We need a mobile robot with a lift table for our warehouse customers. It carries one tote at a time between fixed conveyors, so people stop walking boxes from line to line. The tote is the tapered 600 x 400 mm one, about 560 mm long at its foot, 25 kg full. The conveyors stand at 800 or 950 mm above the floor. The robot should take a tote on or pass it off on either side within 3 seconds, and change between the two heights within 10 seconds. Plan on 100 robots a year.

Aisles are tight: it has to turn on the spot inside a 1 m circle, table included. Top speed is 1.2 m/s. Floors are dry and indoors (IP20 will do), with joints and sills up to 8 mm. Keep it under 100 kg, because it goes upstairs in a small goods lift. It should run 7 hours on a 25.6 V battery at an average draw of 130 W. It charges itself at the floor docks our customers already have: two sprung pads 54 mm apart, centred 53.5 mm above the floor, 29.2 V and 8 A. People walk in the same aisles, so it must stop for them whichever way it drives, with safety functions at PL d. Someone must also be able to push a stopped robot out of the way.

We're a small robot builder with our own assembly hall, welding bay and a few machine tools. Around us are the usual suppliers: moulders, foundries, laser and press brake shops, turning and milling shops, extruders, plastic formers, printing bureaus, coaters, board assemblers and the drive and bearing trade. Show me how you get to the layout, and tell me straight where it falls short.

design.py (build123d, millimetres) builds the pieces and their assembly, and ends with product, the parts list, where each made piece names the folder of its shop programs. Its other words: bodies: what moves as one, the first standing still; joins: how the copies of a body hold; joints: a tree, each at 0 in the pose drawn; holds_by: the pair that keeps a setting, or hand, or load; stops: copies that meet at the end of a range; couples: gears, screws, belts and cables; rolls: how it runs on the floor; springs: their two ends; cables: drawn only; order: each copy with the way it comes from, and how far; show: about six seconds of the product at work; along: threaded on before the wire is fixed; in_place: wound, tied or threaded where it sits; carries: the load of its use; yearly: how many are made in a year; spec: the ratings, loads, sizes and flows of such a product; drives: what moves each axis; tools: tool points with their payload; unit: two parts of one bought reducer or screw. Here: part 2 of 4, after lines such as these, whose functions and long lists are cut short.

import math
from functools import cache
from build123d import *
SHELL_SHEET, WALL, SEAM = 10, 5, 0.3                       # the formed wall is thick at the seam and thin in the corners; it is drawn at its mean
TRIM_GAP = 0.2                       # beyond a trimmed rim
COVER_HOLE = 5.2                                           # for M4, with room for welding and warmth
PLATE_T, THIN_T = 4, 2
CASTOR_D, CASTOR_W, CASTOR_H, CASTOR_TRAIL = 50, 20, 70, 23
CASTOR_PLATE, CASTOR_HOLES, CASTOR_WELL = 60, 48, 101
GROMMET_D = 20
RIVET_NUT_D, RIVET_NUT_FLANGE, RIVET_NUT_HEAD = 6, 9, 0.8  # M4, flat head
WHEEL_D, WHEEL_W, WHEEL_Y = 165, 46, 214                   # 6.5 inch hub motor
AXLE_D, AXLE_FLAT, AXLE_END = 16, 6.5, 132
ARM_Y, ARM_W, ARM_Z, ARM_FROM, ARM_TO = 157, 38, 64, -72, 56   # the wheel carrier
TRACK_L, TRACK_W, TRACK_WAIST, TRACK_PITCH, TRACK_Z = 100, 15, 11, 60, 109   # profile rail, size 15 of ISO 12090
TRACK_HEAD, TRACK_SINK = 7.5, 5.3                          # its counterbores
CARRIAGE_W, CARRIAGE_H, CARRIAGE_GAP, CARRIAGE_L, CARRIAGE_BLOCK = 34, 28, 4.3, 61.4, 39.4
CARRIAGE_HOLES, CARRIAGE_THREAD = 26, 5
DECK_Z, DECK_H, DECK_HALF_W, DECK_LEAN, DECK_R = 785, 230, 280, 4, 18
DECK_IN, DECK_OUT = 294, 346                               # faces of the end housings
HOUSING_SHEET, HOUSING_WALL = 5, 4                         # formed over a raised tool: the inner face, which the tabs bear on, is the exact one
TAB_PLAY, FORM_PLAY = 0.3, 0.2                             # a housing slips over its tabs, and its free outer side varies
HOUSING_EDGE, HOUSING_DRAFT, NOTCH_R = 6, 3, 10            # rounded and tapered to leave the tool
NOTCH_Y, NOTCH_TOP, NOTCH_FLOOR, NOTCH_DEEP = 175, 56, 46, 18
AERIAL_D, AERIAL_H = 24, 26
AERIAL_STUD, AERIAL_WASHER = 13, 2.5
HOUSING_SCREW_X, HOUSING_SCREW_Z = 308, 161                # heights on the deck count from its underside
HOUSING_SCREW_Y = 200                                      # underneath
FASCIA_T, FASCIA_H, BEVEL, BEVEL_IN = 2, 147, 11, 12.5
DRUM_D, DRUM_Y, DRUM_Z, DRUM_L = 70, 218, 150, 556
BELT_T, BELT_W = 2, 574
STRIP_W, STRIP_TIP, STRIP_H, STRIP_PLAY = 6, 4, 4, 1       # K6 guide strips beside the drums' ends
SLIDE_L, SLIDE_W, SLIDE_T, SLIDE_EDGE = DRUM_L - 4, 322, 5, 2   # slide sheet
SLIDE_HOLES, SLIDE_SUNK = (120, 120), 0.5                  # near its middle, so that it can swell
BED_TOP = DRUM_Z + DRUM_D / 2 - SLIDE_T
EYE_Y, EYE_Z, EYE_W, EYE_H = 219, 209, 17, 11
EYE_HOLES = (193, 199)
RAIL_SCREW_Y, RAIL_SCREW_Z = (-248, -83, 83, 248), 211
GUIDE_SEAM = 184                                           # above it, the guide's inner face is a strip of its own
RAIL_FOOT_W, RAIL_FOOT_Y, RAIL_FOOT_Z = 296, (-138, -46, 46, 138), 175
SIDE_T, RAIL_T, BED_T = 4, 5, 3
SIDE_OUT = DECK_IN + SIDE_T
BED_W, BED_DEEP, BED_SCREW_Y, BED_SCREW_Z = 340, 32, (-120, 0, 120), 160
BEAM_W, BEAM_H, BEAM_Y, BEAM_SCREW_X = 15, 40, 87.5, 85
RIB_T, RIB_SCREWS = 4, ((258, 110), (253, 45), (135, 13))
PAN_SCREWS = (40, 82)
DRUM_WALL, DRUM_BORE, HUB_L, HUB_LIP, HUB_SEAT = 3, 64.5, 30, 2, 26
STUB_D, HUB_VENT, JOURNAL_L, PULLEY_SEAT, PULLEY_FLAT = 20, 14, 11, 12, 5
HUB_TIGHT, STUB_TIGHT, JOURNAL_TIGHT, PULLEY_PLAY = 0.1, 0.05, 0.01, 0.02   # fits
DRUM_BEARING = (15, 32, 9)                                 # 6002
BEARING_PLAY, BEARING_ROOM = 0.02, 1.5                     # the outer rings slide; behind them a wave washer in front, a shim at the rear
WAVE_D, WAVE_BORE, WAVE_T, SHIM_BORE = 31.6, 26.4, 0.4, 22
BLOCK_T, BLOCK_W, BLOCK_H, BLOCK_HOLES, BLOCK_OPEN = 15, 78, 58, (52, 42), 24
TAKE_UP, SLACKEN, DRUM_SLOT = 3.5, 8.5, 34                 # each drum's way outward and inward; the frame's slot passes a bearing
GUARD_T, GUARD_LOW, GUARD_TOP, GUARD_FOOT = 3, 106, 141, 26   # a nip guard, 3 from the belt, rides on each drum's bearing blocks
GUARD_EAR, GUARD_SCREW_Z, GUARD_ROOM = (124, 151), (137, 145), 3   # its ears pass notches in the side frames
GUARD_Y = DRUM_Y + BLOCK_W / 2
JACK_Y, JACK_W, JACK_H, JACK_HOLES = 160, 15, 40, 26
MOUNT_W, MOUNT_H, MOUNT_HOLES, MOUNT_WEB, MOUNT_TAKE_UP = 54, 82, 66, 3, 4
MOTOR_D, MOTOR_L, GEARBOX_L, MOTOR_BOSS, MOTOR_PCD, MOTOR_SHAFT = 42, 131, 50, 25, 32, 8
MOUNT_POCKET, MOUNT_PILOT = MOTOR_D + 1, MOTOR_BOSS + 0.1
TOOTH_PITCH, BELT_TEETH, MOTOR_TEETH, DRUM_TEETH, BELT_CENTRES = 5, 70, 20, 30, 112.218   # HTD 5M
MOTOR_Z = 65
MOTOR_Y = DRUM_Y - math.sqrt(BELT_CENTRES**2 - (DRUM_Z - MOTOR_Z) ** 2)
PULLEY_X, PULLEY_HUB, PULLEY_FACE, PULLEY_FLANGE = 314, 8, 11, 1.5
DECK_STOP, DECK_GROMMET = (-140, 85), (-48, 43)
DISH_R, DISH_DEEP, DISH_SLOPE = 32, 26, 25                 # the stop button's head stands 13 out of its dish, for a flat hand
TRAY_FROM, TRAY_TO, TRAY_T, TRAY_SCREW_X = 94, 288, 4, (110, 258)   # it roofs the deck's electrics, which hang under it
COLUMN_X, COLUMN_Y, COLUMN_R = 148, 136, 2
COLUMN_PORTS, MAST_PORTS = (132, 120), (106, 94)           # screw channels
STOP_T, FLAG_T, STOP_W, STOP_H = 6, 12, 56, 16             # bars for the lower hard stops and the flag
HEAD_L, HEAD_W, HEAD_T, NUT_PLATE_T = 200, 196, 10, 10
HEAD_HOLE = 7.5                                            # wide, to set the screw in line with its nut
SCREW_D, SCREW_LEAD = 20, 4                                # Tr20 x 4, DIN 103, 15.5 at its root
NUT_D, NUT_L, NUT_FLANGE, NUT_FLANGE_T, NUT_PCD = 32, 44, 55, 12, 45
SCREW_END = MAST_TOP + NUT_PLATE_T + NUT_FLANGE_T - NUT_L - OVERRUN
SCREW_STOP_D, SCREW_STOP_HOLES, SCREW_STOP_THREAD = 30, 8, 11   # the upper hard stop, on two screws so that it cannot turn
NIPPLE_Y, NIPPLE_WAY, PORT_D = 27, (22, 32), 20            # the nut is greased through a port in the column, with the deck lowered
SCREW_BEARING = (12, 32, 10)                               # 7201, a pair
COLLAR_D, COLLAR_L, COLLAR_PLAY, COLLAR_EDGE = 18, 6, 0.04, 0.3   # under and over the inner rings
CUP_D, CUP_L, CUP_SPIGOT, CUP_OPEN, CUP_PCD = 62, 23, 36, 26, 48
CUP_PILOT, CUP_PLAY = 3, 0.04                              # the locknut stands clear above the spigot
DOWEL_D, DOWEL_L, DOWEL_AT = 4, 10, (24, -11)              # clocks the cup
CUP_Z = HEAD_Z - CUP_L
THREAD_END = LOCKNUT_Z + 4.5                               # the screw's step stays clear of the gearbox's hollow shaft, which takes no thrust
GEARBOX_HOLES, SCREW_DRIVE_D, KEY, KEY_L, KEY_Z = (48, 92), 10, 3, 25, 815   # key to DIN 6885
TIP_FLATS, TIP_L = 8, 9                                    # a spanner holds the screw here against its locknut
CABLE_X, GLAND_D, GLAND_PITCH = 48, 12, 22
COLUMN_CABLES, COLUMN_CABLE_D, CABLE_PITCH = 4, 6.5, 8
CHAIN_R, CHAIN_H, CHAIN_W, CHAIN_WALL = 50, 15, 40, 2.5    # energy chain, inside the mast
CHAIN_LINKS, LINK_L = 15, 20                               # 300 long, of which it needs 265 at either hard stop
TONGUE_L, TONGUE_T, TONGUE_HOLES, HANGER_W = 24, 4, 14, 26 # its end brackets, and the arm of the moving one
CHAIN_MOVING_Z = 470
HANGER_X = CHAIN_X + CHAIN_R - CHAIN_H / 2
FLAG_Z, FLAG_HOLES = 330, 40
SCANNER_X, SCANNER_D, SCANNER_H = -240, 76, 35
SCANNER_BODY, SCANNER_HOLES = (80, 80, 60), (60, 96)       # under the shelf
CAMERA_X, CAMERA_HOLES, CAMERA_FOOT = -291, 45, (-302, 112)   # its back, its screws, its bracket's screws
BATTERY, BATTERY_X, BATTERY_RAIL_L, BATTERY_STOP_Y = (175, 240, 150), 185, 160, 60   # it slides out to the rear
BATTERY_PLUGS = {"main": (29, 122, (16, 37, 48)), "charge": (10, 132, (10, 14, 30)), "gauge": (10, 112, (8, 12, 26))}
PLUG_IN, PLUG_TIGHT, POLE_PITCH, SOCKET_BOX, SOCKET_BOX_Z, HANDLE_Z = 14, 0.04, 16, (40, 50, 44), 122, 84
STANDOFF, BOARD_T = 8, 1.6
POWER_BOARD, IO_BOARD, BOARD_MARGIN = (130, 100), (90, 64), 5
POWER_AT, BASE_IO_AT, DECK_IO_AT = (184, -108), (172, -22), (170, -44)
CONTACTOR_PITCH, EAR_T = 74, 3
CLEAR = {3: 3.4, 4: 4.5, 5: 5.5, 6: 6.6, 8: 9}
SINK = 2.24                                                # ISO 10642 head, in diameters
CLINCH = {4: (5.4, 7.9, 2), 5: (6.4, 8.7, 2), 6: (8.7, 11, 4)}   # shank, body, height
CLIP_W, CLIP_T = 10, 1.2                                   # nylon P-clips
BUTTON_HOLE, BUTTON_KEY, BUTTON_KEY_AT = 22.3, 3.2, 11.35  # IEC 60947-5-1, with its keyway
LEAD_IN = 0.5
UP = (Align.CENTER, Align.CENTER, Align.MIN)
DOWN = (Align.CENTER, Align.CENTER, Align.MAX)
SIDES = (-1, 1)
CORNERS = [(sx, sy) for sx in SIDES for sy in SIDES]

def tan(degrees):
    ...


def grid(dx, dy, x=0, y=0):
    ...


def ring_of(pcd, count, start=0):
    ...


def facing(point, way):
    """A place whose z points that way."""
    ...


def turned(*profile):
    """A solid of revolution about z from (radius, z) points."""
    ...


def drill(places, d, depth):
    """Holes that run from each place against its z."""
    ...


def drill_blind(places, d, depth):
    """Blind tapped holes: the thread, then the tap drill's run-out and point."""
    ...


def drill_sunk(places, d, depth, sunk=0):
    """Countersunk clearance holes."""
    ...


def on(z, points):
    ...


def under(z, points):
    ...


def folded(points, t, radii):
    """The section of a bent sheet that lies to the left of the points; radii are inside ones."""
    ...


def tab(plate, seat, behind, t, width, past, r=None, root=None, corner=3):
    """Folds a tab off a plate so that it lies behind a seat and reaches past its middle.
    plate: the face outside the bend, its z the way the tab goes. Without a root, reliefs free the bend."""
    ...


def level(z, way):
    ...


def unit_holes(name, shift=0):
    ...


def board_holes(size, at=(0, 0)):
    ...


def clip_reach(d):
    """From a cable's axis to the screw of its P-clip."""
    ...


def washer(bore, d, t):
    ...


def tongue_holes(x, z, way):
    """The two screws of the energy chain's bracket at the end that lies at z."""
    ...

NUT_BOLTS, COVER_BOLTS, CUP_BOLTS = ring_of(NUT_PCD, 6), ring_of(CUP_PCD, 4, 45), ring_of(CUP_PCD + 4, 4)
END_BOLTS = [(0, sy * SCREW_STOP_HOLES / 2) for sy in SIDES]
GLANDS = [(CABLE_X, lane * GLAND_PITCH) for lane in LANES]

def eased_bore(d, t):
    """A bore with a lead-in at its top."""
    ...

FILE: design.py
def make_head_plate():
    with BuildPart() as plate:
        with BuildSketch():
            RectangleRounded(HEAD_L, HEAD_W, 6)
        extrude(amount=HEAD_T)
        add(eased_bore(CUP_SPIGOT, HEAD_T), mode=Mode.SUBTRACT)
        drill_sunk(on(HEAD_T, CUP_BOLTS), 5, HEAD_T)
        drill(on(HEAD_T, [DOWEL_AT]), DOWEL_D + 0.2, HEAD_T)
        drill_sunk(under(0, grid(2 * BEAM_SCREW_X, 2 * BEAM_Y)), 6, HEAD_T)
        drill(on(HEAD_T, grid(*COLUMN_PORTS)), HEAD_HOLE, HEAD_T)
        drill(on(HEAD_T, grid(*GEARBOX_HOLES)), 6, HEAD_T)
        drill(on(HEAD_T, grid(2 * PAN_SCREWS[0], 2 * PAN_SCREWS[1])), 4, HEAD_T)
        drill(on(HEAD_T, GLANDS), GLAND_D, HEAD_T)  # M12 x 1.5 glands
    return plate.part


def make_bearing_cup():
    seat, deep, r, spigot, e = SCREW_BEARING[1] / 2, 2 * SCREW_BEARING[2], CUP_D / 2, (CUP_SPIGOT - CUP_PLAY) / 2, LEAD_IN
    with BuildPart() as cup:
        add(turned((seat + e, 0), (r - e, 0), (r, e), (r, CUP_L - e), (r - e, CUP_L), (spigot, CUP_L), (spigot, CUP_L + CUP_PILOT - e), (spigot - e, CUP_L + CUP_PILOT),
                   (CUP_OPEN / 2, CUP_L + CUP_PILOT), (CUP_OPEN / 2, deep), (seat, deep), (seat, e)))
        drill_blind(under(0, COVER_BOLTS), 4, 9)
        drill_blind(on(CUP_L, CUP_BOLTS), 5, 12)
        drill(on(CUP_L, [DOWEL_AT]), DOWEL_D, CUP_L)
    return cup.part


def make_bearing_cover():  # its arm hangs down into the mast, and carries the energy chain's moving end
    end, r = CHAIN_MOVING_Z - CUP_Z + PLATE_T, CUP_D / 2
    with BuildPart() as cover:
        with BuildSketch():
            Circle(r)
            Rectangle(HANGER_X - 2 * PLATE_T, HANGER_W, align=(Align.MIN, Align.CENTER))
            Circle(CUP_OPEN / 2, mode=Mode.SUBTRACT)
        extrude(amount=PLATE_T)
        tab(level(PLATE_T, -1), Plane((HANGER_X, 0, end + TONGUE_L / 2), z_dir=(1, 0, 0)), 0, PLATE_T, HANGER_W, TONGUE_L / 2, root=4)
        drill(on(PLATE_T, COVER_BOLTS), CLEAR[4], PLATE_T)
        drill_sunk(tongue_holes(HANGER_X - PLATE_T, end, -1), 4, PLATE_T)
    return cover.part


def make_thrust_collar():
    r, bore, e = COLLAR_D / 2, (SCREW_BEARING[0] + COLLAR_PLAY) / 2, COLLAR_EDGE
    return turned((bore + e, 0), (r - e, 0), (r, e), (r, COLLAR_L - e), (r - e, COLLAR_L), (bore + e, COLLAR_L), (bore, COLLAR_L - e), (bore, e))


def make_lift_stop():  # the column's foot lands on it, clear of the cable
    with BuildPart() as block:
        Box(STOP_T, STOP_W, STOP_H, align=UP)
    return block.part


def make_screw_stop():
    with BuildPart() as stop:
        Cylinder(SCREW_STOP_D / 2, PLATE_T, align=UP)
        drill(on(PLATE_T, END_BOLTS), CLEAR[4], PLATE_T)
    return stop.part


def make_switch_flag():  # the limit switches' target
    with BuildPart() as block:
        Box(STOP_H, STOP_W, FLAG_T, align=UP)
        drill(on(FLAG_T, [(0, sy * FLAG_HOLES / 2) for sy in SIDES]), CLEAR[4], FLAG_T)
    return block.part


# ======================================================================= Deck; z counts from its underside
def deck_y(z, inset=0):
    return DECK_HALF_W - (DECK_H - z) * tan(DECK_LEAN) - inset * math.hypot(1, tan(DECK_LEAN))


def deck_outline(sx, inset):
    """An end housing's outline in y and z, with the aerial's notch."""
    low, top, floor = inset, DECK_H - inset, DECK_H - NOTCH_DEEP - inset
    slope = (NOTCH_TOP - NOTCH_FLOOR) / 2 / NOTCH_DEEP
    narrow = NOTCH_FLOOR / 2 + inset * (math.hypot(1, slope) - slope)
    wide, y = narrow + slope * NOTCH_DEEP, sx * NOTCH_Y
    points = [(-deck_y(low, inset), low, DECK_R - inset), (deck_y(low, inset), low, DECK_R - inset), (deck_y(top, inset), top, DECK_R - inset),
              (y + wide, top, NOTCH_R - inset), (y + narrow, floor, 3 + inset), (y - narrow, floor, 3 + inset), (y - wide, top, NOTCH_R - inset), (-deck_y(top, inset), top, DECK_R - inset)]
    with BuildSketch() as outline:
        Polygon(*(p[:2] for p in points), align=None)
        for u, v, r in points:
            fillet(outline.vertices().sort_by_distance((u, v, 0))[0], r)
    return outline.sketch


@cache
def housing_body(sx, inset, past=0):
    """An end housing as a solid, inset from its skin; it runs on past its rim."""
    with BuildPart() as body:
        outline = Plane.YZ.offset(sx * (DECK_IN - past)) * deck_outline(sx, inset - past * tan(HOUSING_DRAFT))
        extrude(outline, amount=DECK_OUT - inset - DECK_IN + past, dir=(sx, 0, 0))
        draft(body.faces().filter_by(Axis.X, reverse=True), Plane((sx * (DECK_IN - past), 0, 0), z_dir=(sx, 0, 0)), HOUSING_DRAFT)
        fillet(body.faces().sort_by(Axis((0, 0, 0), (sx, 0, 0)))[-1].edges(), HOUSING_EDGE - inset)
        r, floor = DISH_R + inset * tan(45 - DISH_SLOPE / 2), DECK_OUT - inset - DISH_DEEP
        with Locations(facing((sx * floor, *DECK_STOP), (sx, 0, 0))):
            Cone(r, r + DISH_DEEP * tan(DISH_SLOPE), DISH_DEEP, align=UP, mode=Mode.SUBTRACT)
        for x, radius in ((floor, HOUSING_EDGE + inset), (floor + DISH_DEEP, 2 * HOUSING_EDGE - inset)):
            fillet([e for e in body.edges().filter_by(GeomType.CIRCLE) if (e.arc_center - Vector(sx * x, *DECK_STOP)).length < 0.01], radius)
    return body.part


def housing_seats(sx):
    sunk = (HOUSING_SCREW_X - DECK_IN) * tan(HOUSING_DRAFT)
    x, lean = sx * HOUSING_SCREW_X, math.radians(DECK_LEAN)
    sides = [Plane((x, sy * deck_y(HOUSING_SCREW_Z, sunk), HOUSING_SCREW_Z), z_dir=(sx * tan(HOUSING_DRAFT), sy * math.cos(lean), -math.sin(lean))) for sy in SIDES]
    return sides + [Plane((x, sy * HOUSING_SCREW_Y, sunk), z_dir=(sx * tan(HOUSING_DRAFT), 0, -1)) for sy in SIDES]


def aerial_seat(sx):
    half = (DECK_OUT - DECK_IN) / 2
    return facing((sx * (DECK_IN + half), sx * NOTCH_Y, DECK_H - NOTCH_DEEP - half * tan(HOUSING_DRAFT)), (sx * tan(HOUSING_DRAFT), 0, 1))


def deck_stop_seat(sx):
    return across(sx * (DECK_OUT - DISH_DEEP), [DECK_STOP])[0]


def housing(sx):
    with BuildPart() as cover:
        add(housing_body(sx, 0))
        add(housing_body(sx, HOUSING_WALL, 5), mode=Mode.SUBTRACT)
        split(bisect_by=Plane((sx * (DECK_IN + TRIM_GAP), 0, 0), z_dir=(sx, 0, 0)))
        drill([seat.location * Pos(0, 0, 1) for seat in housing_seats(sx)], COVER_HOLE, HOUSING_WALL + 2)
        drill([aerial_seat(sx) * Pos(0, 0, 1)], 12.5, HOUSING_WALL + 2)
        drill([deck_stop_seat(sx)], BUTTON_HOLE, HOUSING_WALL)  # stop button
        drill([deck_stop_seat(sx) * Pos(BUTTON_KEY_AT, 0)], BUTTON_KEY, HOUSING_WALL)
    return cover.part


def make_front_housing():
    return housing(-1)


def make_rear_housing():
    return housing(1)


def across(x, points):
    """Places on a face square to x, looking outward."""
    return [Plane((x, y, z), x_dir=(0, 1, 0), z_dir=(math.copysign(1, x), 0, 0)).location for y, z in points]


def inward(x, points):
    return [place * Rot(180, 0, 0) for place in across(x, points)]


BEAM_Z = FASCIA_T + HEAD_T
BEAM_ENDS = grid(2 * BEAM_Y, BEAM_H / 2, 0, BEAM_Z + BEAM_H / 2)
SLOT_Y = DRUM_Y + (TAKE_UP - SLACKEN) / 2
BLOCK_BOLTS = [(sy * (SLOT_Y + s * BLOCK_HOLES[0] / 2), DRUM_Z - s * BLOCK_HOLES[1] / 2) for sy, s in CORNERS]  # two of a block's four slots, clear of pulley and toothed belt
MOUNT_BOLTS = [(MOTOR_Y, MOTOR_Z + s * MOUNT_HOLES / 2) for s in SIDES]
JACK_BOLTS = grid(2 * JACK_Y, JACK_HOLES, 0, DRUM_Z)
BED_BOLTS = [(y, BED_SCREW_Z) for y in BED_SCREW_Y]
RIB_BOLTS = [(sy * y, z) for sy in SIDES for y, z in RIB_SCREWS]
RAIL_BOLTS = [(y, RAIL_SCREW_Z) for y in RAIL_SCREW_Y]
RAIL_FOOT_BOLTS = [(y, RAIL_FOOT_Z) for y in RAIL_FOOT_Y]
EYES = [(k * EYE_Y, EYE_Z) for k in (-1, 0, 1)]
EYE_BOLTS = [(y, z) for y, _ in EYES for z in EYE_HOLES]


def side_frame(sx):
    """The guide's inner face below its seam."""
    with BuildPart() as frame:
        with BuildSketch(Plane.YZ.offset(sx * DECK_IN)):
            add(deck_outline(sx, HOUSING_WALL + 0.5))
            with Locations((0, GUIDE_SEAM - SEAM)):
                Rectangle(3 * DECK_HALF_W, DECK_H, align=(Align.CENTER, Align.MIN), mode=Mode.SUBTRACT)
            with Locations((-SLOT_Y, DRUM_Z), (SLOT_Y, DRUM_Z)):
                SlotCenterToCenter(TAKE_UP + SLACKEN, DRUM_SLOT, mode=Mode.SUBTRACT)
            with GridLocations(2 * (GUARD_Y - GUARD_ROOM + DECK_R), 0, 2, 1):
                with Locations((0, (GUARD_EAR[0] + GUARD_TOP) / 2)):
                    RectangleRounded(2 * DECK_R, GUARD_TOP - GUARD_EAR[0] + GUARD_ROOM, 1.5, mode=Mode.SUBTRACT)
            with Locations(DECK_GROMMET):
                Circle(GROMMET_D / 2, mode=Mode.SUBTRACT)
            if sx > 0:
                with Locations((MOTOR_Y, MOTOR_Z)):
                    SlotCenterToCenter(2 * MOUNT_TAKE_UP, MOTOR_D + 2, mode=Mode.SUBTRACT)
            with Locations(DECK_STOP):
                Circle(27, mode=Mode.SUBTRACT)
        extrude(amount=sx * SIDE_T)
        for seat in housing_seats(sx):
            tab(Plane((sx * DECK_IN, 0, 0), z_dir=(sx, 0, 0)), seat, HOUSING_WALL + TAB_PLAY, SIDE_T, 16, 11, r=5)
            drill([seat.location], 4, HOUSING_WALL + SIDE_T + 1)
        outside = sx * SIDE_OUT
        drill(across(outside, BEAM_ENDS), CLEAR[6], SIDE_T)
        drill(across(outside, BED_BOLTS), CLEAR[5], SIDE_T)
        drill(across(outside, RIB_BOLTS), CLEAR[4], SIDE_T)
        drill(across(outside, BLOCK_BOLTS + MOUNT_BOLTS * (sx > 0)), CLINCH[6][0], SIDE_T)
        drill_sunk(inward(sx * DECK_IN, JACK_BOLTS + RAIL_FOOT_BOLTS), 4, SIDE_T)
    return frame.part


def make_front_side_frame():
    return side_frame(-1)


def make_rear_side_frame():
    return side_frame(1)


def make_guide_strip():
    """The guide's inner face above the belt, with the three sensor windows; it comes off by its four screws."""
    with BuildPart() as strip:
        with BuildSketch(Plane.YZ.offset(DECK_IN)):
            add(deck_outline(1, HOUSING_WALL + 0.5))
            with Locations((0, GUIDE_SEAM + SEAM)):
                Rectangle(3 * DECK_HALF_W, DECK_H, align=(Align.CENTER, Align.MAX), mode=Mode.SUBTRACT)
            with Locations(*EYES):
                RectangleRounded(EYE_W + 0.6, EYE_H + 0.6, 1, mode=Mode.SUBTRACT)
        extrude(amount=SIDE_T)
        drill_sunk(inward(DECK_IN, RAIL_BOLTS), 3, SIDE_T)
    return strip.part


def make_sensor_rail():
    low, high = EYE_HOLES[0] - 6, RAIL_SCREW_Z + 9
    with BuildPart() as rail:
        with BuildSketch(Plane.YZ.offset(SIDE_OUT)):
            with Locations((0, (low + high) / 2)):
                RectangleRounded(2 * RAIL_SCREW_Y[-1] + 14, high - low, 3)
            with Locations((0, RAIL_FOOT_Z - 8)):  # its foot laps the side frame
                RectangleRounded(RAIL_FOOT_W, high - low, 3, align=(Align.CENTER, Align.MIN))
            with Locations((NOTCH_Y, DECK_H)):
                RectangleRounded(NOTCH_TOP + 7, 2 * (NOTCH_DEEP + 5), 3, mode=Mode.SUBTRACT)
            with Locations(*EYES):
                RectangleRounded(EYE_W + 0.6, EYE_H + 0.6, 1, mode=Mode.SUBTRACT)
        extrude(amount=RAIL_T)
        drill(across(SIDE_OUT + RAIL_T, RAIL_BOLTS + EYE_BOLTS), 3, RAIL_T)
        drill(across(SIDE_OUT + RAIL_T, RAIL_FOOT_BOLTS), 4, RAIL_T)
    return rail.part


def make_deck_beam():
    with BuildPart() as beam:
        Box(2 * DECK_IN, BEAM_W, BEAM_H, align=UP)
        for sx in SIDES:
            drill_blind(across(sx * DECK_IN, [(0, BEAM_H / 4), (0, 3 * BEAM_H / 4)]), 6, 15)
        drill_blind(under(0, [(sx * BEAM_SCREW_X, 0) for sx in SIDES]), 6, 17)
        drill_blind(on(BEAM_H, [(x, 0) for x in TRAY_SCREW_X]), 4, 13)
    return beam.part


def make_slider_bed():
    top, bend = BED_TOP, BED_T + 4
    with BuildPart() as bed:
        with Locations((0, 0, top)):
            Box(2 * (DECK_IN - bend - 2), BED_W - 2 * bend - 4, BED_T, align=DOWN)
        for s in SIDES:
            tab(level(top, -1), Plane((s * DECK_IN, 0, top - BED_DEEP / 2), z_dir=(s, 0, 0)), 0, BED_T, BED_W - 2 * bend - 4, BED_DEEP / 2, r=4, root=4)
            tab(level(top, -1), Plane((0, s * BED_W / 2, top - BED_DEEP / 2), z_dir=(0, s, 0)), 0, BED_T, 2 * (DECK_IN - bend - 2), BED_DEEP / 2, r=4, root=4)
            drill(across(s * DECK_IN, BED_BOLTS), CLINCH[5][0], BED_T)
        drill(on(top, grid(*SLIDE_HOLES)), 3, BED_T)
    return bed.part


def make_slide_sheet():
    with BuildPart() as sheet:
        with BuildSketch():
            RectangleRounded(SLIDE_L, SLIDE_W, 10)
        extrude(amount=SLIDE_T)
        chamfer(sheet.edges().group_by(Axis.Z)[-1], SLIDE_EDGE)
        drill_sunk(on(SLIDE_T, grid(*SLIDE_HOLES)), 3, SLIDE_T, SLIDE_SUNK)
    return sheet.part


def fascia_line(inset=0):
    knee = FASCIA_H - BEVEL
    return [(SEAM, inset), (deck_y(inset, inset), inset), (deck_y(knee, inset), knee), (deck_y(knee, inset) - BEVEL_IN, FASCIA_H)]


def make_fascia():
    """One side of the deck and half of its underside."""
    with BuildPart() as fascia:
        extrude(Plane.YZ * folded(fascia_line(), FASCIA_T, (DECK_R - FASCIA_T, FASCIA_T)), amount=DECK_IN - SEAM, both=True)
        with BuildSketch():
            RectangleRounded(COLUMN_X + 2, COLUMN_Y + 2, COLUMN_R + 1)
        extrude(amount=FASCIA_T, mode=Mode.SUBTRACT)
        drill(on(FASCIA_T, [(sx * PAN_SCREWS[0], PAN_SCREWS[1]) for sx in SIDES]), CLEAR[4], FASCIA_T)
    return fascia.part


def make_fascia_rib():
    top, foot, toe = GUARD_EAR[0] - GUARD_ROOM, 23, RIB_SCREWS[-1][0] - 12
    with BuildPart() as rib:
        with BuildSketch(Plane.YZ) as outline:
            heel = (deck_y(FASCIA_T, FASCIA_T), FASCIA_T)
            Polygon((toe, FASCIA_T), heel, (deck_y(top, FASCIA_T), top), (DRUM_Y + 32, top), (DRUM_Y + 14, foot), (toe, foot), align=None)
            fillet(outline.vertices().sort_by_distance((*heel, 0))[0], DECK_R - FASCIA_T)
            fillet(outline.vertices().sort_by_distance((DRUM_Y + 14, foot, 0))[0], 10)
        extrude(amount=RIB_T)
        drill(across(RIB_T, RIB_SCREWS), 4, RIB_T)
    return rib.part


def make_nip_guard():
    """An angle that fills the gap under the fascia's lip, wherever the drum is set"""
    back, end, (low, high) = GUARD_Y + GUARD_T, SIDE_OUT + BLOCK_T, GUARD_EAR
    body, neck = DECK_IN - RIB_T - 2, SIDE_OUT + 1
    with BuildPart() as guard:
        extrude(Plane.YZ * folded([(back - GUARD_FOOT, GUARD_LOW), (back, GUARD_LOW), (back, GUARD_TOP)], GUARD_T, 4), amount=body, both=True)
        with BuildSketch(Plane.XZ.offset(-back)):
            with Locations((0, low)):
                Rectangle(2 * end - BLOCK_T, GUARD_TOP - low, align=(Align.CENTER, Align.MIN))
                with GridLocations(neck + end, 0, 2, 1):
                    RectangleRounded(end - neck, high - low, 2, align=(Align.CENTER, Align.MIN))
        extrude(amount=GUARD_T)
        drill(GUARD_SEATS, CLEAR[4], GUARD_T)
    return guard.part


GUARD_SEATS = [facing((sx * (SIDE_OUT + BLOCK_T / 2), GUARD_Y + GUARD_T, z), (0, 1, 0)) for sx in SIDES for z in GUARD_SCREW_Z]


def make_deck_tray():
    with BuildPart() as tray:
        with BuildSketch():
            with Locations(((TRAY_FROM + TRAY_TO) / 2, 0)):
                RectangleRounded(TRAY_TO - TRAY_FROM, HEAD_W, 5)
        extrude(amount=TRAY_T)
        drill(on(TRAY_T, TRAY_BOLTS), CLEAR[4], TRAY_T)
        drill(on(TRAY_T, board_holes(IO_BOARD, DECK_IO_AT) + DECK_UNIT_BOLTS), 3, TRAY_T)
    return tray.part


TRAY_BOLTS = [(x, sy * BEAM_Y) for x in TRAY_SCREW_X for sy in SIDES]
DECK_UNIT_BOLTS = unit_holes("Deck driver") + unit_holes("Radio") + unit_holes("Terminal block")


def make_drum_tube():
    end, seat, bore = DRUM_L / 2 - HUB_LIP, DRUM_BORE / 2, DRUM_D / 2 - DRUM_WALL
    half = [(DRUM_D / 2, end), (seat + LEAD_IN, end), (seat, end - LEAD_IN), (seat, end - HUB_L), (bore, end - HUB_L)]
    return turned(*half, *((r, -z) for r, z in half[::-1]))


def make_drum_hub():  # its outer face lies on z = 0
    r, seat, e = (DRUM_BORE + HUB_TIGHT) / 2, STUB_D / 2, LEAD_IN
    return turned((seat + e, 0), (DRUM_D / 2 - 1, 0), (DRUM_D / 2, -1), (DRUM_D / 2, -HUB_LIP), (r, -HUB_LIP), (r, 1 - HUB_L), (r - 1, -HUB_L), (HUB_VENT / 2, -HUB_L), (HUB_VENT / 2, -HUB_SEAT), (seat, -HUB_SEAT), (seat, -e))


STUB_L = SIDE_OUT - DRUM_L / 2 + HUB_SEAT                  # from the hub's floor to the bearing
PULLEY_L = PULLEY_HUB + PULLEY_FACE + 2 * PULLEY_FLANGE


def stub_profile():
    r, journal, e = (STUB_D + STUB_TIGHT) / 2, (DRUM_BEARING[0] + JOURNAL_TIGHT) / 2, LEAD_IN
    return [(0, -STUB_L), (r - 1, -STUB_L), (r, 1 - STUB_L), (r, 0), (journal, 0)], journal, e


def make_stub_axle():  # its shoulder lies on z = 0
    start, journal, e = stub_profile()
    return turned(*start, (journal, JOURNAL_L - e), (journal - e, JOURNAL_L), (0, JOURNAL_L))


def make_drive_axle():
    start, journal, e = stub_profile()
    step, r = PULLEY_X - SIDE_OUT, (PULLEY_SEAT - PULLEY_PLAY) / 2
    with BuildPart() as axle:
        add(turned(*start, (journal, step - e), (journal - e, step), (r, step), (r, step + PULLEY_L - e), (r - e, step + PULLEY_L), (0, step + PULLEY_L)))
        with Locations((PULLEY_FLAT, 0, step + 0.5)):  # flat for the set screw
            Box(PULLEY_SEAT, PULLEY_SEAT, PULLEY_L, align=(Align.MIN, Align.CENTER, Align.MIN), mode=Mode.SUBTRACT)
    return axle.part

def slotted_block(w, h, slots, slot_l, seat, deep, through):
    """A block on slotted screws, with a seat that opens toward the side frame."""
    bore = turned((0, 0), (seat / 2 + LEAD_IN, 0), (seat / 2, LEAD_IN), (seat / 2, deep), (through / 2, deep), (through / 2, BLOCK_T), (0, BLOCK_T))
    with BuildPart() as block:
        with BuildSketch():
            RectangleRounded(w, h, 4)
            with Locations(*slots):
                SlotCenterToCenter(slot_l, CLEAR[6], mode=Mode.SUBTRACT)
        extrude(amount=BLOCK_T)
        add(bore, mode=Mode.SUBTRACT)
    return block.part


def make_bearing_block():
    with BuildPart() as block:
        add(slotted_block(BLOCK_W, BLOCK_H, grid(*BLOCK_HOLES), TAKE_UP + SLACKEN, DRUM_BEARING[1] + BEARING_PLAY, DRUM_BEARING[2] + BEARING_ROOM, BLOCK_OPEN))
        drill_blind([facing((s * BLOCK_W / 2, z - DRUM_Z, BLOCK_T / 2), (s, 0, 0)) for s in SIDES for z in GUARD_SCREW_Z], 4, 9)  # the nip guard, at either end
    return block.part


def make_motor_mount():
    with BuildPart() as mount:
        add(slotted_block(MOUNT_W, MOUNT_H, [(0, s * MOUNT_HOLES / 2) for s in SIDES], 2 * MOUNT_TAKE_UP, MOUNT_POCKET, BLOCK_T - MOUNT_WEB, MOUNT_PILOT))
        drill(on(BLOCK_T, ring_of(MOTOR_PCD, 4, 45)), CLEAR[4], MOUNT_WEB)
    return mount.part


def make_jack_block():
    with BuildPart() as block:
        Box(JACK_W, JACK_H, BLOCK_T, align=UP)
        drill([facing((JACK_W / 2, 0, BLOCK_T / 2), (1, 0, 0))], 6, JACK_W)
        drill(on(BLOCK_T, [(0, s * JACK_HOLES / 2) for s in SIDES]), 4, BLOCK_T)
    return block.part


# ======================================================================= Standard parts
SOCKET_KEY = {3: 2, 4: 2.5, 5: 3, 6: 4, 8: 5}
CAP_HEAD = {3: 5.5, 4: 7, 5: 8.5, 6: 10, 8: 13}
BUTTON_HEAD = {3: 5.7, 4: 7.6, 5: 9.5, 6: 10.5, 8: 14}


def hexagon(flats, z, height, mode=Mode.ADD):
    with BuildSketch(Plane.XY.offset(z)) as six:
        RegularPolygon(flats / 2, 6, major_radius=False)
    extrude(six.sketch, amount=height, mode=mode)


def disc(d, z0, z1, mode=Mode.ADD):
    with Locations((0, 0, z0)):
        Cylinder(d / 2, z1 - z0, align=UP, mode=mode)


@cache
def screw(standard, d, length):
    r, tip = d / 2, [(0, -length), (0.4 * d, -length), (d / 2, 0.1 * d - length)]
    with BuildPart() as body:
        if standard == "ISO4762":
            head = CAP_HEAD[d] / 2
            add(turned(*tip, (r, 0), (head, 0), (head, 0.9 * d), (0.9 * head, d), (0, d)))
            hexagon(SOCKET_KEY[d + 1] if d < 6 else d - 1, 0.45 * d, d, Mode.SUBTRACT)
        elif standard == "ISO7380":
            head, high = BUTTON_HEAD[d] / 2, 0.55 * d
            with BuildSketch(Plane.XZ):
                with BuildLine():
                    Polyline((0.4 * d, high), (0, high), *tip, (r, 0), (head, 0), (head, 0.08 * d))
                    RadiusArc((head, 0.08 * d), (0.4 * d, high), -1.1 * d)
                make_face()
            revolve(axis=Axis.Z)
            hexagon(SOCKET_KEY[d], 0.2 * d, d, Mode.SUBTRACT)
        elif standard == "ISO10642":
            add(turned(*tip, (r, r - SINK * r), (SINK * r, 0), (0, 0)))
            hexagon(SOCKET_KEY[d], -0.44 * d, d, Mode.SUBTRACT)
        elif standard == "ISO4026":
            add(turned(*tip, (r, 0), (0, 0)))
            hexagon(d / 2, -0.4 * length, d, Mode.SUBTRACT)
        else:
            add(turned(*tip, (r, 0), (0, 0)))
            hexagon(10, 0, 4)
    return body.part


def hex_nut(d, flats, height):
    with BuildPart() as nut:
        hexagon(flats, 0, height)
        disc(d, 0, height, Mode.SUBTRACT)
    return nut.part


def clinch_nut(d):
    shank, body, high = CLINCH[d]
    return turned((d / 2, -0.9), (shank / 2, -0.9), (shank / 2, 0), (body / 2, 0), (body / 2, high), (d / 2, high))


def bearing_rings(size):
    bore, outside, width = size
    split_d = bore + 0.32 * (outside - bore)
    return washer(bore, split_d, width), washer(split_d + 0.2, outside, width)


def make_grommet():
    """A snap bushing: head in front of the panel, barbed fingers behind it."""
    r, panel = GROMMET_D / 2, PLATE_T
    with BuildPart() as bushing:
        add(turned((r - 0.5, 1.5), (r + 2, 1.5), (r + 2, 0), (r, 0), (r, -panel), (r + 0.4, -panel), (r - 0.6, -panel - 3), (r - 1.2, -panel - 3), (r - 1.2, 0.8)))
        with BuildSketch():
            with PolarLocations(r, 8):
                Rectangle(6, 1.5)
        extrude(amount=-panel - 3, mode=Mode.SUBTRACT)
    return bushing.part


def make_rivet_nut():
    r, flange = RIVET_NUT_D / 2, RIVET_NUT_FLANGE / 2
    return turned((2, -10), (r, -10), (r, 0), (flange, 0), (flange, RIVET_NUT_HEAD), (2.35, RIVET_NUT_HEAD), (2.35, -5.5), (2, -5.5))


def cable_clip(d):
    """A nylon P-clip: the cable runs along y above the origin, and the screw lies toward +x."""
    r, bend, end = (d + CLIP_T) / 2, 1 + CLIP_T / 2, clip_reach(d) + 5
    middle, upper = r + CLIP_T / 2, 1.5 * CLIP_T + 0.2
    fall = math.degrees(math.asin((middle - upper - bend) / (r + bend)))
    x = (r + bend) * math.cos(math.radians(fall))
    with BuildPart() as band:
        with BuildLine(Plane.XZ) as path:
            Line((end, CLIP_T / 2), (0, CLIP_T / 2))
            CenterArc((0, middle), r, -90, -270 - fall)
            CenterArc((x, upper + bend), bend, 180 - fall, 90 + fall)
            Line((x, upper), (end, upper))
        with BuildSketch(Plane((end, 0, CLIP_T / 2), (0, 1, 0), (-1, 0, 0))):
            Rectangle(CLIP_W, CLIP_T)
        sweep(path=path.line)
        drill(on(d, [(clip_reach(d), 0)]), 4.4, d)
        fillet(band.edges().filter_by(Axis.Z).group_by(Axis.X)[-1], 0.4 * CLIP_W)
    return band.part


def make_standoff():
    with BuildPart() as post:
        disc(6.49, 0, STANDOFF)
        chamfer(post.edges().filter_by(GeomType.CIRCLE), 0.44)
        with BuildSketch():
            RegularPolygon(2.75, 6, major_radius=False, rotation=30)
        extrude(amount=STANDOFF, mode=Mode.INTERSECT)
        disc(3, STANDOFF - 6, STANDOFF, Mode.SUBTRACT)
        add(turned((0, 0), (1.175, 0), (1.175, -0.75), (1.5, -0.75), (1.5, -5.7), (1.2, -6), (0, -6)))
    return post.part


def make_wave_washer():
    rise = (BEARING_ROOM - WAVE_T) / 2

    def wave(d):
        return Edge.make_spline([(x, y, rise * (1 + math.cos(3 * math.atan2(y, x)))) for x, y in ring_of(d, 36)], periodic=True)

    with BuildPart() as ring:
        extrude(Face.make_surface_from_curves(wave(WAVE_BORE), wave(WAVE_D)), amount=WAVE_T, dir=(0, 0, 1))
    return ring.part


def make_dowel():
    with BuildPart() as pin:
        disc(DOWEL_D, 0, DOWEL_L)
        chamfer(pin.edges().filter_by(GeomType.CIRCLE), 0.4)
    return pin.part


def make_grease_nipple():
    with BuildPart() as nipple:
        add(turned((0, -5.5), (2.4, -5.5), (3, -4.9), (3, 3), (2.45, 4.4), (2.45, 5.8), (3.25, 6.8), (3.25, 7.9), (1.6, 10.5), (0, 10.5)))
        with BuildSketch():
            RegularPolygon(3.5, 6, major_radius=False, rotation=30)
        extrude(amount=3)
        disc(2, 10, 11, Mode.SUBTRACT)
        with Locations((0, 0, 9.6)):  # the ball that closes it
            Sphere(0.9)
        disc(2.5, -5.5, 3, Mode.SUBTRACT)
    return nipple.part


def make_port_plug():
    with BuildPart() as cap:
        add(make_grommet())
        disc(PORT_D, 0, 1.5)
    return cap.part


def make_gland():
    with BuildPart() as gland:
        add(turned((0, -8), (6, -8), (6, 5.5), (8.35, 5.5), (8.35, 17), (6, 22), (0, 22)))
        hexagon(15, 0, 3.5)
        disc(COLUMN_CABLE_D + 0.2, -8, 22, Mode.SUBTRACT)
    return gland.part


def make_locknut():
    with BuildPart() as nut:
        add(washer(SCREW_BEARING[0], 22, 4))
        with PolarLocations(11, 4):
            Box(4, 3, 4, align=UP, mode=Mode.SUBTRACT)
        add(turned((9, 0), (11.1, 0), (11.1, 1.2)), mode=Mode.SUBTRACT)  # it bears on the thrust collar only
    return nut.part


def make_key():
    with BuildPart() as key:
        with BuildSketch(Plane.YZ.offset(SCREW_DRIVE_D / 2 - 1.8)):
            SlotOverall(KEY_L, KEY, rotation=90)
        extrude(amount=KEY)
    return key.part


# ======================================================================= Bought units
def make_castor_plate():
    with BuildPart() as plate:
        Box(CASTOR_PLATE, CASTOR_PLATE, 2, align=DOWN)
        fillet(plate.edges().filter_by(Axis.Z), 5)
        drill(on(0, grid(CASTOR_HOLES, CASTOR_HOLES)), 6.2, 2)
        add(turned((0, -2), (14.4, -2), (18.4, -5.6), (4, -5.6), (4, -12.2), (5.8, -12.2), (3.6, -14), (0, -14)))  # upper race and king pin
    return plate.part


CASTOR_AXLE = Location((-CASTOR_TRAIL, 0, CASTOR_D / 2 - CASTOR_H), (90, 0, 0))


def make_castor_fork():
    with BuildPart() as fork:
        extrude(Plane.YZ * folded([(14.5, -60), (14.5, -10), (-14.5, -10), (-14.5, -60)], 2, 3), amount=CASTOR_D, both=True)
        with BuildSketch(Plane.XZ):
            with Locations((-CASTOR_TRAIL, CASTOR_D / 2 - CASTOR_H)):
                Circle(8)
            Polygon((20, -9), (-20, -9), (-20, -18), (-CASTOR_TRAIL - 7.5, -42.3), (-CASTOR_TRAIL + 4.6, -51.5), (20, -18), align=None)
        extrude(amount=CASTOR_D, both=True, mode=Mode.INTERSECT)
        add(turned((0, -10), (20, -10), (18.4, -5.7), (0, -5.7)))  # lower race
        disc(8.2, -13, 0, Mode.SUBTRACT)
        with Locations(CASTOR_AXLE):
            add(turned((0, -18), (5, -18), (5, -14.5), (3, -14.5), (3, 14.5), (5, 14.5), (5, 18), (0, 18)))
    return fork.part


def make_castor_wheel():
    with BuildPart() as wheel:
        Cylinder(CASTOR_D / 2, CASTOR_W)
        fillet(wheel.edges().filter_by(GeomType.CIRCLE), 3.2)
        disc(33, -CASTOR_W, -4, Mode.SUBTRACT)
        disc(33, 4, CASTOR_W, Mode.SUBTRACT)
        Cylinder(7.4, 24.6)
        Cylinder(3.1, 30, mode=Mode.SUBTRACT)
    return wheel.part


def track_bar(length, play):
    """The profile rail's section, grown by the play, drawn along x."""
    w, waist, h = TRACK_W / 2 + play, TRACK_WAIST / 2 + play, TRACK_W
    half = [(w, -play), (w, 0.45 * h), (waist, 0.58 * h), (waist, 0.68 * h), (w, 0.8 * h), (w, 0.95 * h + play), (w - 0.05 * h, h + play)]
    with BuildPart() as bar:
        with BuildSketch(Plane.YZ):
            Polygon(*half, *((-y, z) for y, z in half[::-1]), align=None)
        extrude(amount=length / 2, both=True)
    return bar.part


def make_wheel_rail():
    with BuildPart() as rail:
        add(track_bar(TRACK_L, 0))
        with Locations(*on(TRACK_W, [(s * TRACK_PITCH / 2, 0) for s in SIDES])):
            CounterBoreHole(CLEAR[4] / 2, TRACK_HEAD / 2, TRACK_SINK)
    return rail.part


def make_wheel_carriage():
    """The rail's underside lies on z = 0."""
    with BuildPart() as carriage:
        with Locations((0, 0, CARRIAGE_GAP)):
            Box(CARRIAGE_BLOCK, CARRIAGE_W, CARRIAGE_H - CARRIAGE_GAP, align=UP)
        chamfer(carriage.edges().filter_by(Axis.X).group_by(Axis.Z)[-1], LEAD_IN)
        with Locations((0, 0, CARRIAGE_GAP)):  # end caps
            Box(CARRIAGE_L, CARRIAGE_W - 1, CARRIAGE_H - CARRIAGE_GAP - 1.2, align=UP)
        add(track_bar(CARRIAGE_L, 0.15), mode=Mode.SUBTRACT)
        drill(on(CARRIAGE_H, grid(CARRIAGE_HOLES, CARRIAGE_HOLES)), 4, CARRIAGE_THREAD)
    return carriage.part


HUB_R = WHEEL_D / 2 - 16


def make_hub_motor_stator():
    """Stator, brake and fixed axle; z points inboard."""
    shoulder, end, r = WHEEL_Y - ARM_Y - ARM_W / 2, WHEEL_Y - AXLE_END, AXLE_D / 2 - 0.02
    with BuildPart() as stator:
        add(turned((0, -18.9), (16, -18.9), (16, -4), (38, -4), (38, -16), (HUB_R - 9, -16), (HUB_R - 9, 16), (38, 16), (38, 4), (16, 4), (16, 18.9),
                   (11, 18.9), (11, shoulder), (r, shoulder), (r, end - LEAD_IN), (r - LEAD_IN, end), (0, end)))
        with Locations((0, AXLE_FLAT, shoulder)):
            Box(AXLE_D, AXLE_D, end, align=(Align.CENTER, Align.MIN, Align.MIN), mode=Mode.SUBTRACT)
    return stator.part


def make_hub_motor_rotor():
    w = WHEEL_W / 2 - 1
    return turned((0, -w - 3), (30, -w - 3), (HUB_R - 10, -w), (HUB_R, -w), (HUB_R, w), (HUB_R - 10, w), (24, w + 4), (11.1, w + 4), (11.1, 19), (HUB_R - 8, 19), (HUB_R - 8, -19), (0, -19))


def make_tyre():
    with BuildPart() as tyre:
        Cylinder(WHEEL_D / 2, WHEEL_W)
        fillet(tyre.edges().filter_by(GeomType.CIRCLE), 8)
        Cylinder(HUB_R, WHEEL_W, mode=Mode.SUBTRACT)
    return tyre.part


def make_lead_screw():
    """Its shoulder lies a collar's length under z = 0, where the bearings begin."""
    r, journal, drive, low, top = SCREW_D / 2 - 0.05, SCREW_BEARING[0] / 2, SCREW_DRIVE_D / 2 - 0.01, SCREW_END - CUP_Z, KEY_Z + KEY_L - CUP_Z
    with BuildPart() as spindle:
        add(turned((0, low), (r - 2, low), (r, low + 2), (r, -COLLAR_L - 1), (r - 1, -COLLAR_L), (journal, -COLLAR_L), (journal, THREAD_END), (drive, THREAD_END + 1),
                   (drive, top - LEAD_IN), (drive - LEAD_IN, top), (0, top)))
        with Locations((0, 0, KEY_Z - CUP_Z)):
            add(make_key(), mode=Mode.SUBTRACT)
        with Locations((0, 0, top)):
            with GridLocations(0, TIP_FLATS + SCREW_DRIVE_D, 1, 2):
                Box(SCREW_DRIVE_D, SCREW_DRIVE_D, TIP_L, align=DOWN, mode=Mode.SUBTRACT)
        drill(under(low, END_BOLTS), 4, SCREW_STOP_THREAD)
    return spindle.part


def make_lead_nut():
    nipple = [facing((0, NIPPLE_Y, NUT_FLANGE_T / 2), (0, 1, 0))]
    with BuildPart() as nut:
        disc(NUT_FLANGE, 0, NUT_FLANGE_T)
        split(bisect_by=Plane(nipple[0]), keep=Keep.BOTTOM)
        disc(NUT_D - 0.04, NUT_FLANGE_T - NUT_L, 0)
        disc(SCREW_D, -NUT_L, NUT_L, Mode.SUBTRACT)
        drill(on(NUT_FLANGE_T, NUT_BOLTS), CLEAR[6], NUT_FLANGE_T)
        drill(nipple, 6, 8)
        drill(nipple, 3, NIPPLE_Y)  # grease way
    return nut.part


def make_chain_bracket():
    """The energy chain's end link hangs under z = 0; above it stands a tongue with thread inserts, to which the cables are tied."""
    with BuildPart() as bracket:
        Box(CHAIN_H, CHAIN_W, LINK_L, align=DOWN)
        Box(CHAIN_H - 2 * CHAIN_WALL, CHAIN_W - 2 * CHAIN_WALL, LINK_L, align=DOWN, mode=Mode.SUBTRACT)
        with Locations((-CHAIN_H / 2, 0)):
            Box(TONGUE_T, CHAIN_W, TONGUE_L, align=(Align.MIN, Align.CENTER, Align.MIN))
        drill(tongue_holes(-CHAIN_H / 2, 0, -1), 4, TONGUE_T)
    return bracket.part


def make_energy_chain():
    """Its first link hangs under z = 0. The others are drawn with the cables"""
    with BuildPart() as link:
        Box(CHAIN_H, CHAIN_W, LINK_L, align=DOWN)
        fillet(link.edges().filter_by(Axis.Y).group_by(Axis.Z)[0], CHAIN_H / 3)
        Box(CHAIN_H - 2 * CHAIN_WALL, CHAIN_W - 2 * CHAIN_WALL, LINK_L, align=DOWN, mode=Mode.SUBTRACT)
        with Locations((0, 0, -LINK_L / 2)):
            Box(CHAIN_H, CHAIN_W - 2 * CHAIN_WALL, LINK_L, align=DOWN, mode=Mode.SUBTRACT)
    return link.part


WORM = Plane((0, 22, 33), x_dir=(0, 1, 0), z_dir=(-1, 0, 0)).location
LIFT_SOCKET = (-164, 55, 33)


def make_lift_motor():
    """Worm gearbox on its flange, with motor, brake and encoder along -x."""
    with BuildPart() as case:
        with BuildSketch():
            RectangleRounded(70, GEARBOX_HOLES[1] + 18, 6)
        extrude(amount=6)
        disc(CUP_SPIGOT - 0.04, -2, 0)
        disc(64, 6, 56)
        with Locations(WORM):
            add(turned((0, -34), (16, -34), (16, 38), (31.5, 40), (31.5, 150), (28, 151), (28, 176), (22, 177), (22, 192), (0, 192)))
        with Locations(LIFT_SOCKET):
            Box(22, 14, 26, align=(Align.CENTER, Align.MAX, Align.CENTER))
        add(turned((0, -2), (10.05, -2), (10.05, 17.9), (21, 17.9), (21, 38.1), (10.05, 38.1), (10.05, 56), (0, 56)), mode=Mode.SUBTRACT)
        drill(on(6, grid(*GEARBOX_HOLES)), CLEAR[6], 6)
    return case.part


def make_lift_motor_output():
    with BuildPart() as wheel:
        add(turned((SCREW_DRIVE_D / 2, 0), (10, 0), (10, 18), (20, 18), (20, 38), (10, 38), (10, 55), (SCREW_DRIVE_D / 2, 55)))
        Box(SCREW_DRIVE_D / 2 + 1.4, KEY + 0.04, 55, align=(Align.MIN, Align.CENTER, Align.MIN), mode=Mode.SUBTRACT)
    return wheel.part


def make_conveyor_gearbox():
    with BuildPart() as box:
        disc(MOTOR_D, -GEARBOX_L, 0)
        chamfer(box.edges(), 0.4)
        with BuildSketch(Plane.XY.offset(-9), Plane.XY.offset(2 - GEARBOX_L)):  # joints of cover, ring gear and flange
            Circle(MOTOR_D / 2)
            Circle(MOTOR_D / 2 - 0.4, mode=Mode.SUBTRACT)
        extrude(amount=0.5, mode=Mode.SUBTRACT)
        disc(MOTOR_BOSS, 0, 2.5)
        with PolarLocations(MOTOR_PCD / 2, 4, 45):
            Cylinder(2, 16, mode=Mode.SUBTRACT)
        disc(MOTOR_SHAFT + 0.2, -8, 8, Mode.SUBTRACT)
    return box.part


def make_conveyor_motor():
    can, end = MOTOR_D - 0.2, 14 - MOTOR_L
    with BuildPart() as motor:
        disc(can, end, -GEARBOX_L)
        fillet(motor.edges().group_by(Axis.Z)[0], 0.03 * can)
        disc(can + 0.16, end + 10.05, end + 50.25)  # flux ring
        disc(0.9 * can, -MOTOR_L, end)  # encoder
        with Locations((0, -0.2 * can, -MOTOR_L - 2)):  # six-way socket
            Box(15, 5, 5)
            with Locations((0, 0, -1)):
                Box(13, 3.6, 4, mode=Mode.SUBTRACT)
    return motor.part


def make_conveyor_motor_shaft():
    with BuildPart() as shaft:
        disc(MOTOR_SHAFT, -8, 22)
        chamfer(shaft.edges().group_by(Axis.Z)[-1], 0.4)
        with Locations((MOTOR_SHAFT / 2 - 1, 0, 6)):
            Box(MOTOR_SHAFT, MOTOR_SHAFT, 17, align=(Align.MIN, Align.CENTER, Align.MIN), mode=Mode.SUBTRACT)
    return shaft.part


def pitch_r(teeth):
    return teeth * TOOTH_PITCH / (2 * math.pi)


BELT_LAND, BELT_BACK = 0.57, 1.17
BELT_SPLAY = math.asin((pitch_r(MOTOR_TEETH) - pitch_r(DRUM_TEETH)) / BELT_CENTRES)
BELT_RUN = BELT_CENTRES * math.cos(BELT_SPLAY)


def pulley(teeth, bore, hub, set_screw):
    r = pitch_r(teeth) - BELT_LAND
    with BuildSketch() as groove:
        Polygon((0.3, 1.7), (-2.16, 1.5), (-2.16, -1.5), (0.3, -1.7), align=None)
    with BuildPart() as wheel:
        disc(hub, 0, PULLEY_HUB)
        for z in (PULLEY_HUB, PULLEY_L - PULLEY_FLANGE):
            disc(2 * r + 5, z, z + PULLEY_FLANGE)
        with BuildSketch(Plane.XY.offset(PULLEY_HUB + PULLEY_FLANGE)):
            Circle(r)
            with PolarLocations(r, teeth):
                add(groove.sketch, mode=Mode.SUBTRACT)
        extrude(amount=PULLEY_FACE)
        disc(bore, 0, PULLEY_L, Mode.SUBTRACT)
        drill([facing((hub / 2, 0, PULLEY_HUB / 2), (1, 0, 0))], set_screw, hub / 2)
    return wheel.part


def along_belt(s, h):
    """The point s along the toothed belt, clockwise from the top of the motor's pulley, and h outside its pitch line."""
    r1, r2, a = pitch_r(MOTOR_TEETH), pitch_r(DRUM_TEETH), BELT_SPLAY
    wrap = r2 * (math.pi - 2 * a)
    if s < BELT_RUN:
        return (r1 + h) * math.sin(a) + s * math.cos(a), (r1 + h) * math.cos(a) - s * math.sin(a)
    if s < BELT_RUN + wrap:
        t = math.pi / 2 - a - (s - BELT_RUN) / r2
        return BELT_CENTRES + (r2 + h) * math.cos(t), (r2 + h) * math.sin(t)
    s -= BELT_RUN + wrap
    if s < BELT_RUN:
        return BELT_CENTRES + (r2 + h) * math.sin(a) - s * math.cos(a), -(r2 + h) * math.cos(a) - s * math.sin(a)
    t = a - math.pi / 2 - (s - BELT_RUN) / r1
    return (r1 + h) * math.cos(t), (r1 + h) * math.sin(t)


def make_toothed_belt():
    tooth = [(-1.6, 0.04), (-0.8, -1.9), (0.8, -1.9), (1.6, 0.04)]
    a, b = along_belt(0, BELT_BACK), along_belt(BELT_RUN, BELT_BACK)
    with BuildPart() as belt:
        with BuildSketch():
            with BuildLine():
                Line(a, b)
                ThreePointArc(b, (BELT_CENTRES + pitch_r(DRUM_TEETH) + BELT_BACK, 0), (b[0], -b[1]))
                Line((b[0], -b[1]), (a[0], -a[1]))
                ThreePointArc((a[0], -a[1]), (-pitch_r(MOTOR_TEETH) - BELT_BACK, 0), a)
            make_face()
            Polygon(*[along_belt((k + 0.5) * TOOTH_PITCH + u, h - BELT_LAND) for k in range(BELT_TEETH) for u, h in tooth][::-1], align=None, mode=Mode.SUBTRACT)
        extrude(amount=4.5, both=True)
    return belt.part


def make_conveyor_belt():
    with BuildPart() as belt:
        with BuildSketch(Plane.YZ):
            SlotCenterToCenter(2 * DRUM_Y, DRUM_D + 2 * BELT_T)
            SlotCenterToCenter(2 * DRUM_Y, DRUM_D, mode=Mode.SUBTRACT)
        extrude(amount=BELT_W / 2, both=True)
        with BuildLine(Plane.YZ) as inside:
            r = DRUM_D / 2
            Line((0, r), (DRUM_Y, r))
            ThreePointArc((DRUM_Y, r), (DRUM_Y + r, 0), (DRUM_Y, -r))
            Line((DRUM_Y, -r), (-DRUM_Y, -r))
            ThreePointArc((-DRUM_Y, -r), (-DRUM_Y - r, 0), (-DRUM_Y, r))
            Line((-DRUM_Y, r), (0, r))
        with BuildSketch(Plane.XZ):
            with Locations(*((sx * (DRUM_L / 2 + STRIP_PLAY + STRIP_W / 2), DRUM_D / 2) for sx in SIDES)):
                Polygon((STRIP_W / 2, 0), (-STRIP_W / 2, 0), (-STRIP_TIP / 2, -STRIP_H), (STRIP_TIP / 2, -STRIP_H), align=None)
        sweep(path=inside.wire())
    return belt.part


EYE_T = 15.5


def make_light_sensor():
    """Its lens points along -z, through the rail and the side frame."""
    with BuildPart() as sensor:
        with Locations((0, -7, 0)):
            Box(EYE_W + 2, 29, EYE_T, align=UP)
        with BuildSketch():
            RectangleRounded(EYE_W, EYE_H, 1)
        extrude(amount=-RAIL_T - SIDE_T)
        drill(on(EYE_T, [(0, z - EYE_Z) for z in EYE_HOLES]), 3.2, EYE_T)
    return sensor.part


def make_aerial():
    with BuildPart() as aerial:
        disc(AERIAL_D, 0, AERIAL_H)
        fillet(aerial.edges().group_by(Axis.Z)[-1], 4)
        disc(12, -AERIAL_STUD, 0)
    return aerial.part


def make_limit_switch():
    return turned((0, 0), (6, 0), (6, -42), (3, -45), (0, -45))


def make_stop_body():
    with BuildPart() as body:
        disc(29.5, 0, 11)
        disc(22, -13, 0)
        with Locations((BUTTON_KEY_AT, 0)):
            Cylinder(BUTTON_KEY / 2 - 0.1, 2, align=DOWN)
        disc(18.3, 5, 11, Mode.SUBTRACT)
    return body.part


def make_stop_head():
    with BuildPart() as head:
        disc(40, 20, 39)
        fillet(head.edges().group_by(Axis.Z)[-1], 9)
        disc(18, 10, 20)
    return head.part


def make_stop_contacts():
    with BuildPart() as contacts:
        with Locations((0, 0, -13)):
            Box(29.5, 29.5, 6, align=DOWN)
            with GridLocations(10, 0, 2, 1):
                Box(9.7, 38, 34, align=DOWN)
    return contacts.part


def make_panel_nut():
    with BuildPart() as nut:
        add(washer(22, 29, 6))
        with PolarLocations(14.5, 12):
            Cylinder(1.4, 6, align=UP, mode=Mode.SUBTRACT)
    return nut.part


def make_start_body():
    with BuildPart() as body:
        add(turned((0, -3.4), (8.6, -3.4), (8.6, 2.2), (11.7, 2.2), (12.5, 1.4), (12.5, 0), (11, 0), (11, -16), (10, -16), (10, -30), (0, -30)))
        with Locations((0, 0, -30)):  # solder tabs
            with GridLocations(5.5, 0, 3, 1):
                Box(0.5, 2.8, 7, align=DOWN)
        drill([facing((7, 0, -35), (1, 0, 0))], 1.2, 14)
    return body.part


def make_start_button():
    with BuildPart() as button:
        disc(17, -0.3, 2.5)
        fillet(button.edges().sort_by(Axis.Z)[-1], 0.25)
    return button.part


def make_start_nut():
    with BuildPart() as nut:
        hexagon(25, -2, -3)
        disc(22.08, -5, -2, Mode.SUBTRACT)
    return nut.part


def make_isolator():
    with BuildPart() as switch:
        with Locations((0, 0, -PLATE_T)):
            Box(50, 50, 35, align=DOWN)
        fillet(switch.edges().filter_by(Axis.Z), 6)
        disc(22, -PLATE_T, 12)
        disc(8.2, -6, 12, Mode.SUBTRACT)
        disc(16.2, -12.1, -5.9, Mode.SUBTRACT)
    return switch.part


def make_isolator_shaft():
    with BuildPart() as shaft:
        disc(16, -12, -6)
        disc(8, -6, 13)
        with Locations((0, 0, 13)):
            Box(5, 5, 11, align=UP)
    return shaft.part


def make_isolator_knob():
    with BuildPart() as knob:
        disc(20, 13, 18)
        with BuildSketch(Plane.XY.offset(18)):
            SlotOverall(42, 10, rotation=90)
        extrude(amount=12)
        with Locations((0, 0, 13)):
            Box(4.96, 4.96, 12, align=UP, mode=Mode.SUBTRACT)
    return knob.part


def make_release_body():
    with BuildPart() as body:
        disc(30, 0, 9)
        chamfer(body.edges().group_by(Axis.Z)[-1], 1.5)
        disc(22, -16, 0)
        with Locations((0, BUTTON_KEY_AT)):
            Cylinder(BUTTON_KEY / 2 - 0.1, 1.6, align=DOWN)
        disc(23.3, 2, 9, Mode.SUBTRACT)
        disc(16, -16, -2, Mode.SUBTRACT)
        with Locations((0, 9.5, -16)):  # keyway for the contacts' carrier
            Box(3.1, 4, 2, align=UP, mode=Mode.SUBTRACT)
    return body.part


def make_release_handle():
    with BuildPart() as handle:
        disc(23, 2, 9.5)
        with BuildSketch(Plane.XY.offset(9.3)):
            with Locations((0, 0.5)):
                RectangleRounded(8, 27, 3.5)
        extrude(amount=15.7, taper=3)
        fillet(handle.edges().group_by(Axis.Z)[-1], 0.8)
        with Locations((0, 8, 25)):  # pointer line
            Box(1.6, 9, 1, mode=Mode.SUBTRACT)
    return handle.part.rotate(Axis.Z, 45)


def make_release_contacts():
    with BuildPart() as contacts:
        with Locations((0, 0, -12)):
            Box(30, 34, 8, align=DOWN)
        disc(22.1, -16, -12, Mode.SUBTRACT)
        with Locations((0, 10, -16)):  # key
            Box(3, 4, 2, align=UP)
        with Locations((0, 0, -20)):
            with GridLocations(20, 0, 2, 1):
                Box(9.8, 40, 25, align=DOWN)
    return contacts.part


def make_rear_sensor():
    with BuildPart() as sensor:
        add(turned((0, -42), (7, -42), (7, -34), (11, -34), (11, 0), (14, 0), (14, 4), (12.5, 5.5), (0, 5.5)))
        disc(18, 4.5, 5.5, Mode.SUBTRACT)  # transducer
    return sensor.part


def make_scanner():
    """Its head stands up through the shelf, whose top is z = 0."""
    r = SCANNER_D / 2
    with BuildPart() as scanner:
        add(turned((0, -PLATE_T), (r, -PLATE_T), (r, 9), (r - 4, 12), (r - 4, SCANNER_H - 3), (r - 7, SCANNER_H), (0, SCANNER_H)))
        with BuildSketch(Plane.XY.offset(-PLATE_T)):
            RectangleRounded(*SCANNER_BODY[:2], 6)
        extrude(amount=-SCANNER_BODY[2])
        with BuildSketch(Plane.XY.offset(-PLATE_T)):
            RectangleRounded(SCANNER_BODY[0], SCANNER_HOLES[1] + 12, 6)
        extrude(amount=-EAR_T)
        drill(on(-PLATE_T, grid(*SCANNER_HOLES)), CLEAR[4], EAR_T)
    return scanner.part


def make_camera():
    """Its back lies on z = 0."""
    with BuildPart() as camera:
        with BuildSketch():
            RectangleRounded(90, 25, 10)
        extrude(amount=25)
        drill(on(25, [(-30, 0), (-8, 0), (20, 0), (32, 0)]), 8, 1)  # lenses
        drill(under(0, [(s * CAMERA_HOLES / 2, 0) for s in SIDES]), 3, 6)
    return camera.part


def pack_socket(name):
    out, up, _ = BATTERY_PLUGS[name]
    return Plane((BATTERY[0] / 2 + out, 0, up), (1, 0, 0), (0, -1, 0)).location


def pack_plug(name, less=0):
    """Its nose lies under z = 0, in the socket."""
    thick, wide, length = BATTERY_PLUGS[name][2]
    with BuildPart() as body:
        with BuildSketch(Plane.XY.offset(-PLUG_IN)) as section:
            Rectangle(thick, wide - less)
            chamfer(section.vertices().group_by(Axis.X)[-1], thick / 5)  # it fits one way only
        extrude(amount=length)
    return body.part


def make_battery():
    """Its handle and its socket box are on the rear face. The sockets look sideways, so the plugs pull out along that face."""
    with BuildPart() as pack:
        Box(*BATTERY, align=UP)
        fillet(pack.edges().filter_by(Axis.Y), 4)
        with Locations((BATTERY[0] / 2, 0, SOCKET_BOX_Z)):
            Box(*SOCKET_BOX, align=(Align.MIN, Align.MIN, Align.CENTER))
        for name in BATTERY_PLUGS:
            with Locations(pack_socket(name)):
                add(pack_plug(name, PLUG_TIGHT), mode=Mode.SUBTRACT)
        with BuildSketch(Plane.XY.offset(HANDLE_Z)):
            with Locations((BATTERY[0] / 2, 0)):
                RectangleRounded(76, 116, 12)
                RectangleRounded(60, 100, 4, mode=Mode.SUBTRACT)
        extrude(amount=8)
    return pack.part


SOCKET_H = 4
